Subject: Petri dish with lid, 50 million a year

We supply hospital and food laboratories and need our own single-use petri dish with lid, in the trade size "100 x 15". It holds a thin layer of gel or watery liquid, read by eye or camera through both floor and lid. We need 50 million a year at no more than 5 cents each, lid included.

It must fit the racks, stage holders and filling lines for 90 mm dishes. These take a dish 85 to 91 mm outside and 13 to 20 mm high. The lid may be 6 to 10.5 mm high and at most 92.5 mm outside, and must be 1 to 3 mm wider inside than the dish. Our grippers hold the closed dish below the lid with pads 6 mm high, on straight wall. The lidding station can be 1.5 mm off centre.

The normal fill is 25 ml, with at least 7.5 mm of wall above it. We want a circle of at least 70 mm free of marks through both floor and lid, and it must not get scratched on the bench, either way up. Air must reach the sample, but dust must not fall in.

Users stack 25 filled dishes. The stack must carry its own weight, stay together when carried, and come apart easily when wet. Twenty-five closed dishes must fit a box 430 mm long inside. Dish and lid together should weigh under 18 g, as we pay for freight and for waste disposal.

Dishes see 4 to 55 °C, the upper end when warm gel is poured. They are irradiated in their sleeves at about 10 kGy and must be sterile when opened.

We expect a maker with the usual range for laboratory disposables: extrusion, thermoforming, blow and injection moulding, die cutting, welding, printing and a toolroom, plus suppliers of resin, sheet, film and glassware.

# The design

## What the brief fixes

The lid's 92.5 mm limit sets the diameter. A 91 mm dish needs a lid at least 92 mm inside, and two 0.8 mm walls bring that to 93.6 mm, which is too wide. Working inwards from a 92 mm lid, two 0.8 mm walls and 2.4 mm of difference at the skirt's edge leave a dish of 88 mm.

The stack sets the load. A filled dish weighs about 15 + 25 = 40 g, or 0.39 N, so 25 of them weigh about 10 N. I put all of that on the lowest lid.

## Height: fill, grippers and box

The inside radius near the floor is about 42.8 mm, so 25 ml stands 25,000 / (π × 42.8²) = 4.3 mm deep. The floor's top face is 1.4 mm above the bench.

| Dish height | Wall above the fill | Straight wall for the pads, with an 8 mm lid | 25 closed dishes |
|---|---|---|---|
| 13 mm | 7.3 mm, too little | 5.3 mm, too little | 353 mm |
| **14.5 mm** | **8.8 mm** | **6.8 mm** | **390 mm** |
| 17 mm | 11.2 mm | 9.3 mm | 453 mm, too long |

The lid is 8 mm high and its skirt overlaps the dish by 6.5 mm. A 10.5 mm lid would leave only 4.3 mm of straight wall for the 6 mm pads.

## Clear, cheap and irradiated

The two pieces hold about 14.7 cm³ of material.

| Option | Mass | Verdict |
|---|---|---|
| Glass | 14.7 × 2.23 = 33 g | too heavy, and dear for a single use |
| Polycarbonate, moulded | 14.7 × 1.20 = 17.6 g | stands heat that nobody asks for, at a higher resin price |
| Polypropylene, moulded | 14.7 × 0.90 = 13 g | too hazy to read through |
| Clear sheet, thermoformed | depends on sheet | thins at the corners; small features inside the lid's corner come out soft |
| **Medical polystyrene, moulded** | **14.7 × 1.05 = 15 g** | **clear, stiff, takes the dose, cheap** |

The 5 cent limit decides between polycarbonate and polystyrene. It also rules out coating and printing.

## Why the wall is 0.8 mm

Floor, wall, lid top and skirt are all 0.8 mm, so they cool together. At 1.0 mm the pair would weigh about 19 g, over the limit. At 0.6 mm the rim, with the edge radii it needs, would have no flat left to carry the lid. Both walls have 2 degrees of draft.

## A lid that breathes and finds its own way on

A lid lying flat on the rim can seal on a film of condensation. Notches in the rim would vent it, but the mould parts at that edge, and a plain edge is easier to keep free of flash. Instead, four lugs 0.3 mm high in the lid's inside corner land on the rim. Air rises between skirt and wall, then crosses the rim through the slit. Falling dust would have to climb 6.5 mm to follow it.

Three lugs would also vent. Their support triangle comes within 22 mm of the centre, though, against 31 mm for four, so the lid would tip more readily.

The lid can slide 1.0 mm sideways before the skirt meets the rim. The lugs' bearing faces start at a radius of 42.0 mm. Pushed fully aside, they start at 43.05 mm and still cover the rim's flat, which begins at 43.3 mm.

The rim's outer edge and the skirt's inner edge are both R0.5. Their curves meet up to 2.2 mm off centre, and at 1.5 mm they touch on a slope of about 44 degrees, steep enough for the lid to slide in. With R0.1 on both, the limit would be 1.4 mm, short of the lidding station's 1.5 mm.

## Stacks that hold but do not cling

Each piece has a low ring near its edge. The ring under the dish drops inside the ring on the lid below.

- **Clearance:** the dish's ring is 85.2 mm outside at its root and the lid's is 85.8 mm inside. With flanks at 15 degrees, the gap is 0.46 mm a side. The lean leads the dish in.
- **Height:** the dish's ring is 0.6 mm high and the lid's 0.4 mm. This leaves 0.2 mm for air over the lid's ring.
- **Gaps:** each ring has two opposite gaps of 11.5 mm. Air that crosses the lid's ring gets under the floor through the gaps in the dish's ring, whichever way the dishes are turned.

The rings also hold the floor 0.6 mm off the bench, and the lid's top 0.4 mm off it when the dish stands upside down.

## Keeping the mould's traces out of the window

A gate in the middle gives the shortest flow but leaves a scar where the sample is read. I gate at the edge. From there the melt crosses about 85 mm of floor and climbs 13 mm of wall, which is 98 / 0.8 = 122 wall thicknesses and well within reach for polystyrene.

Without a valve pin, the gate is cut flush only on the outermost face. The melt therefore enters on the ring's crest, near the end of an arc. A flat round mark, 1.8 mm across, lies beside the gate in one gap. It is sunk 0.1 mm; on the lid, the next dish's ring passes over it.

When the mould opens, each piece must stay on its core. A bead 0.05 mm high inside each wall, 2.3 mm from the edge, holds it there. Stripping it stretches the wall by about 0.05 / 43 = 0.12 %, which brittle polystyrene bears.

## Pieces and processes

| Piece | Material | Process | What the process asks |
|---|---|---|---|
| Base | medical polystyrene, clear | injection moulding, polished mould, hot runner | straight pull, even wall, draft, rounded corners, gate on the ring |
| Lid | the same | the same, in its own cavities | the same, with drafted lugs cut into the core |

With 16 cavities for each piece and an estimated 8 s a shot, the year takes 50,000,000 / 16 × 8 s = 6,900 hours. Nothing is bought in except resin and packing.

## From mould to sleeve

1. Lift both pieces out with suction grippers and cut the gates flush.
2. Check for flash and scorching; blow off static with ionised air.
3. Stand the base on its ring and lower the lid onto it.
4. Stack, sleeve, box and irradiate.

## Checked against the brief

| Target | Verdict |
|---|---|
| Dish 85 to 91 mm outside, 13 to 20 mm high | met: 88 and 14.5 mm |
| Lid at most 92.5 mm outside, 6 to 10.5 mm high | met: 92 and 8 mm |
| Lid 1 to 3 mm wider inside | met: 2.4 mm at the edge, 1.9 mm at the top |
| 6 mm of straight wall for the pads | met: 6.8 mm |
| Lid placed 1.5 mm off centre | met: at 1.5 mm the edges touch on a 44 degree slope |
| 7.5 mm of wall above 25 ml | met: 8.8 mm |
| 70 mm circle free of marks | met: 79 mm in the floor, 82 mm in the lid |
| Window clear of the bench, either way up | met: 0.6 and 0.4 mm |
| Air in, dust out | to be tested |
| Stack carries its own weight | to be tested: bearing stress at the lugs is 10 N / 1.07 mm² = 9.3 MPa, about a quarter of the tensile strength; lid bending is still to be proved |
| Stack stays together, parts when wet | to be tested |
| 25 dishes in 430 mm | met: 24 × 15.6 + 16.0 = 390 mm |
| Under 18 g | met: about 15 g |
| 4 to 55 °C | met: the resin keeps its shape to about 70 °C |
| Sterile after 10 kGy | to be tested |
| 5 cents | not costed; thin walls, cheap resin, no runner waste and no coating or printing serve it |

These weak spots stay open, and the buyer has yet to say whether the last three suit the users:

- **Leaning on a stack:** a hand pressing with 50 N brings the lowest lugs to (10 + 50) / 1.07 = 56 MPa for a moment, about 1.5 times the tensile strength but below the roughly 80 MPa that polystyrene bears in compression. Whether the lugs hold is to be tested; if they crush, they must become wider.
- **Squeezing:** I estimate that a pinch of 15 N across the open rim uses 0.6 of the strength, still to be tested. A hard squeeze cracks either piece.
- **Turning over:** only the hand holds dish and lid together.
- **Solvents and autoclaves:** solvents craze polystyrene and an autoclave melts it out of shape.

design.py (build123d, millimetres) builds the pieces and their assembly, and ends with product, the parts list, where each made piece names the folder of its shop programs. Its other words: bodies: what moves as one, the first standing still; joints: a tree, each at 0 in the pose drawn; after: joints that move first; loose: taken away before the rest moves; stops: copies that meet at the end of a range; order: each copy with the way it comes from, and how far; show: about six seconds of the product at work; carries: the load of its use; yearly: how many are made in a year; spec: the ratings, loads, sizes and flows of such a product; turn: leaves its place by turning.

FILE: design.py
from math import asin, cos, degrees, radians, sin, sqrt, tan

from build123d import *


BASE_D, BASE_H = 88, 14.5  # dish 90: outside at the rim, height with the ring
LID_D, LID_H = 92, 8  # dish 90 lid: outside at the skirt's edge, height with the ring
DRAFT, CORNER_R = 2, 0.6
WALL, INSIDE_R = 0.8, 0.4

# The rim's outer edge and the skirt's inner edge lead the lid on; the other two edges are only broken.
LEAD_IN_R, EDGE_R = 0.5, 0.1

# Stacking rings: the base's drops inside the lid's. It is the higher one, so that air passes
# over the lid's ring and through two opposite gaps under the floor, however the dishes are turned.
BASE_RING_D, LID_RING_D = 84, 87
RING_W, RING_GAP = 1.2, 11.5
BASE_RING_H, LID_RING_H = 0.6, 0.4
RING_FLANK, RING_R = 15, 0.15

MARK_D, MARK_INSET = 1.8, 1.4
MARK_DEPTH, MARK_DRAFT = 0.1, 45
GATE_ANGLE = 10  # a gate without a valve pin is cut flush only on the ring's crest, so the melt enters there, beside the mark

# A faint bead inside each wall keeps the moulding on its core.
BEAD_DROP = 2.3
BASE_BEADS, BASE_BEAD_ARC, BASE_BEAD_START = 3, 108, -24
BEAD_R, BEAD_H = 1.5, 0.05

# Vent lugs under the lid's top land on the rim and leave a slit for air.
LUGS, LUG_START = 4, 45
LUG_L, LUG_W, LUG_H, LUG_DRAFT = 3, 1.6, 0.3, 15
LUG_CORNER_R, LUG_ROOT_R = 0.3, 0.15

BASE_TURN, LID_TURN = -64.5, -11
LEAN, LEAN_TOWARD = 11.8, 114
LIFT = 20
BASE_N, LID_N = 0.08, 0.07  # weights

CEILING_Z = LID_RING_H + WALL


def inner_r(d, h, z):
    """Radius inside the wall of a cup, z above its ring's crest."""
    return d / 2 - WALL - (h - z) * tan(radians(DRAFT))


def cup(d, h, ring_d, ring_h, outer_edge_r, inner_edge_r):
    """What base and lid share: a drafted cup that stands on its stacking ring, the gate mark toward +X."""
    floor_z = ring_h + WALL
    corner = (inner_r(d, h, ring_h) + WALL, ring_h)
    inside = (inner_r(d, h, floor_z), floor_z)
    rim, mouth = (d / 2, h), (d / 2 - WALL, h)
    half_gap = degrees(asin((RING_GAP + RING_W) / ring_d))
    with BuildPart() as part:
        # Floor and wall
        with BuildSketch(Plane.XZ) as profile:
            Polygon((0, ring_h), corner, rim, mouth, inside, (0, floor_z), align=None)
            for point, radius in ((corner, CORNER_R), (inside, INSIDE_R), (rim, outer_edge_r), (mouth, inner_edge_r)):
                fillet(profile.vertices().sort_by_distance(point)[0], radius)
        revolve(axis=Axis.Z)

        # Stacking ring, in two arcs
        with BuildSketch(Plane.XY.offset(ring_h)):
            for start in (half_gap, 180 + half_gap):
                with BuildLine(mode=Mode.PRIVATE):
                    arc = CenterArc((0, 0), ring_d / 2, start, 180 - 2 * half_gap)
                SlotArc(arc, RING_W)
        extrude(amount=-ring_h, taper=RING_FLANK)
        crests, underside = part.faces().filter_by(Plane.XY).group_by(Axis.Z)[:2]
        fillet(crests.edges() + underside[0].inner_wires().edges(), RING_R)

        # Gate mark
        with BuildSketch(Plane.XY.offset(ring_h)), Locations((ring_d / 2 - MARK_INSET, 0)):
            Circle(MARK_D / 2)
        extrude(amount=MARK_DEPTH, taper=MARK_DRAFT, mode=Mode.SUBTRACT)
    return part.part


def bead(d, h, arc):
    """The low bead inside a cup's wall, over an arc."""
    z = h - BEAD_DROP
    with BuildPart() as part:
        with BuildSketch(Plane.XZ), Locations((inner_r(d, h, z), z)):
            with Locations((BEAD_R - BEAD_H, 0)):
                Circle(BEAD_R)
            Rectangle(WALL / 2, BEAD_R, mode=Mode.INTERSECT)
        revolve(axis=Axis.Z, revolution_arc=arc)
    return part.part


def make_base():
    with BuildPart() as base:
        add(cup(BASE_D, BASE_H, BASE_RING_D, BASE_RING_H, LEAD_IN_R, EDGE_R))
        with PolarLocations(0, BASE_BEADS, BASE_BEAD_START):
            add(bead(BASE_D, BASE_H, BASE_BEAD_ARC))
    return base.part


def make_lid():
    """Built top down, standing on its ring."""
    with BuildPart() as lid:
        add(cup(LID_D, LID_H, LID_RING_D, LID_RING_H, EDGE_R, LEAD_IN_R))
        add(bead(LID_D, LID_H, 360))

        # Vent lugs, rooted in the skirt
        with BuildSketch(Plane.XY.offset(CEILING_Z)):
            with PolarLocations(inner_r(LID_D, LID_H, CEILING_Z) - LUG_L, LUGS, LUG_START):
                RectangleRounded(LUG_L + WALL / 2, LUG_W, LUG_CORNER_R, align=(Align.MIN, Align.CENTER))
        extrude(amount=LUG_H, taper=LUG_DRAFT)
        ceiling = lid.faces().filter_by(Plane.XY).sort_by_distance((0, 0, CEILING_Z))[0]
        fillet(ceiling.edges().filter_by(lambda edge: edge.length < LUG_L), LUG_ROOT_R)
    return lid.part


toward = Rot(0, 0, LEAN_TOWARD)
past_middle = BASE_H / sin(radians(LEAN)) - LID_D / 2
half_chord = sqrt((LID_D / 2 - WALL + LEAD_IN_R) ** 2 - past_middle**2)
aside = sqrt((BASE_D / 2 - LEAD_IN_R) ** 2 - half_chord**2) + past_middle * cos(radians(LEAN))
raised = LID_D / 2 * sin(radians(LEAN))
skirt = toward * Pos(aside, 0, raised) * Rot(0, LEAN, 0)

# The hand carries the lifted lid over the base on a flat arc that levels it; lowered there, it sits on its lugs.
seated = BASE_H + LUG_H + CEILING_Z - LID_H
reach = 0.5 / tan(radians(LEAN / 2))
arc_centre = (toward * Pos(aside / 2 + reach * (raised - seated), 0, (raised + seated) / 2 - reach * aside)).position
arc_axis = (toward * Pos(0, -1, 0)).position

# The lid is held halfway up its skirt throughout, the shut dish by the wall that shows below the skirt.
on_skirt = skirt * Pos(0, inner_r(LID_D, LID_H, LID_H / 2) + WALL, LID_H / 2)
by_skirt = {"grip": "Lid-1", "at": on_skirt.position, "hold": "Base-1", "source": "worked"}
by_wall = {"grip": "Base-1", "at": [inner_r(BASE_D, BASE_H, seated / 2) + WALL, 0, seated / 2], "mate": "dish 90 lid", "source": "worked"}

if __name__ == "__main__":
    assembly = Compound(children=[
        Rot(0, 0, BASE_TURN) * make_base(),  # Base-1
        skirt * Pos(0, 0, LID_H) * Rot(0, 0, LID_TURN) * Rot(180, 0, 0) * make_lid(),  # Lid-1
    ])

product = {
    "name": "Petri dish with lid, 100 x 15 mm",
    "yearly": 50_000_000,
    "pieces": {
        "Base": {"folder": "base", "material": "PS medical", "finish": "clear"},
        "Lid": {"folder": "lid", "material": "PS medical", "finish": "clear"},
    },
    "bodies": {"base": ["Base-1"], "lid": ["Lid-1"]},
    # The lid has no pivot or guide: it goes wherever the hand takes it, and spins freely on the rim.
    # The joint is one path of the hand; slide 0 is leaning at turn 0, and shut at turn LEAN
    "joints": [
        {"name": "lid", "type": "turn-slide", "on": "base", "moves": "lid", "loose": True,
         "at": arc_centre, "axis": [0, 0, 1], "about": arc_axis,
         "range": {"slide": [0, LIFT], "turn": [0, LEAN]}, "after": {"lid.slide": LIFT, "lid.turn": LEAN}},
    ],
    "stops": [{"joint": "lid.slide", "at": 0, "between": ["Lid-1", "Base-1"]}],
    "order": [{"put": ["Base-1"]}, {"put": ["Lid-1"], "from": [0, 0, 1], "travel": LIFT}],
    "show": [
        {"move": {"lid.slide": LIFT}, "seconds": 0.7},
        {"move": {"lid.turn": LEAN}, "seconds": 0.8},
        {"move": {"lid.slide": 0}, "seconds": 1},
        {"move": {"lid.slide": 0}, "seconds": 1},
        {"move": {"lid.slide": LIFT}, "seconds": 1},
        {"move": {"lid.turn": 0}, "seconds": 0.8},
        {"move": {"lid.slide": 0}, "seconds": 0.7},
    ],
    "carries": [{"on": ["Base-1"], "newtons": 10}],  # 25 filled dishes, which bear on the rim through the shut lid's lugs
    "spec": {
        "mates": [["Base-1", "dish 90"], ["Lid-1", "dish 90 lid"]],
        "wetted": ["Base-1", "Lid-1"], "meets": ["water"], "range_c": [4, 55], "grams": 15,
        "acts": [
            {"act": "take dish off stack", **by_wall, "from": 0, "to": LID_RING_H,
             "curve": [[0, BASE_N + LID_N], [LID_RING_H, BASE_N + LID_N]]},
            {"act": "lift lid", **by_skirt, "joint": "lid.slide", "from": 0, "to": LIFT,
             "curve": [[0, LID_N], [LIFT, LID_N]]},
            {"act": "carry lid aside", **by_skirt, "joint": "lid.turn", "from": LEAN, "to": 0,
             "curve": [[LEAN, 0.01], [0, -0.005]]},
            {"act": "carry lid back", **by_skirt, "joint": "lid.turn", "from": 0, "to": LEAN,
             "curve": [[0, 0.005], [LEAN, -0.01]]},
            {"act": "put lid on", **by_skirt, "joint": "lid.slide", "from": LIFT, "to": 0,
             "curve": [[LIFT, -LID_N], [0, -LID_N]]},
            {"act": "put dish on stack", **by_wall, "from": LID_RING_H, "to": 0,
             "curve": [[LID_RING_H, -BASE_N - LID_N], [0, -BASE_N - LID_N]]},
        ],
    },
}
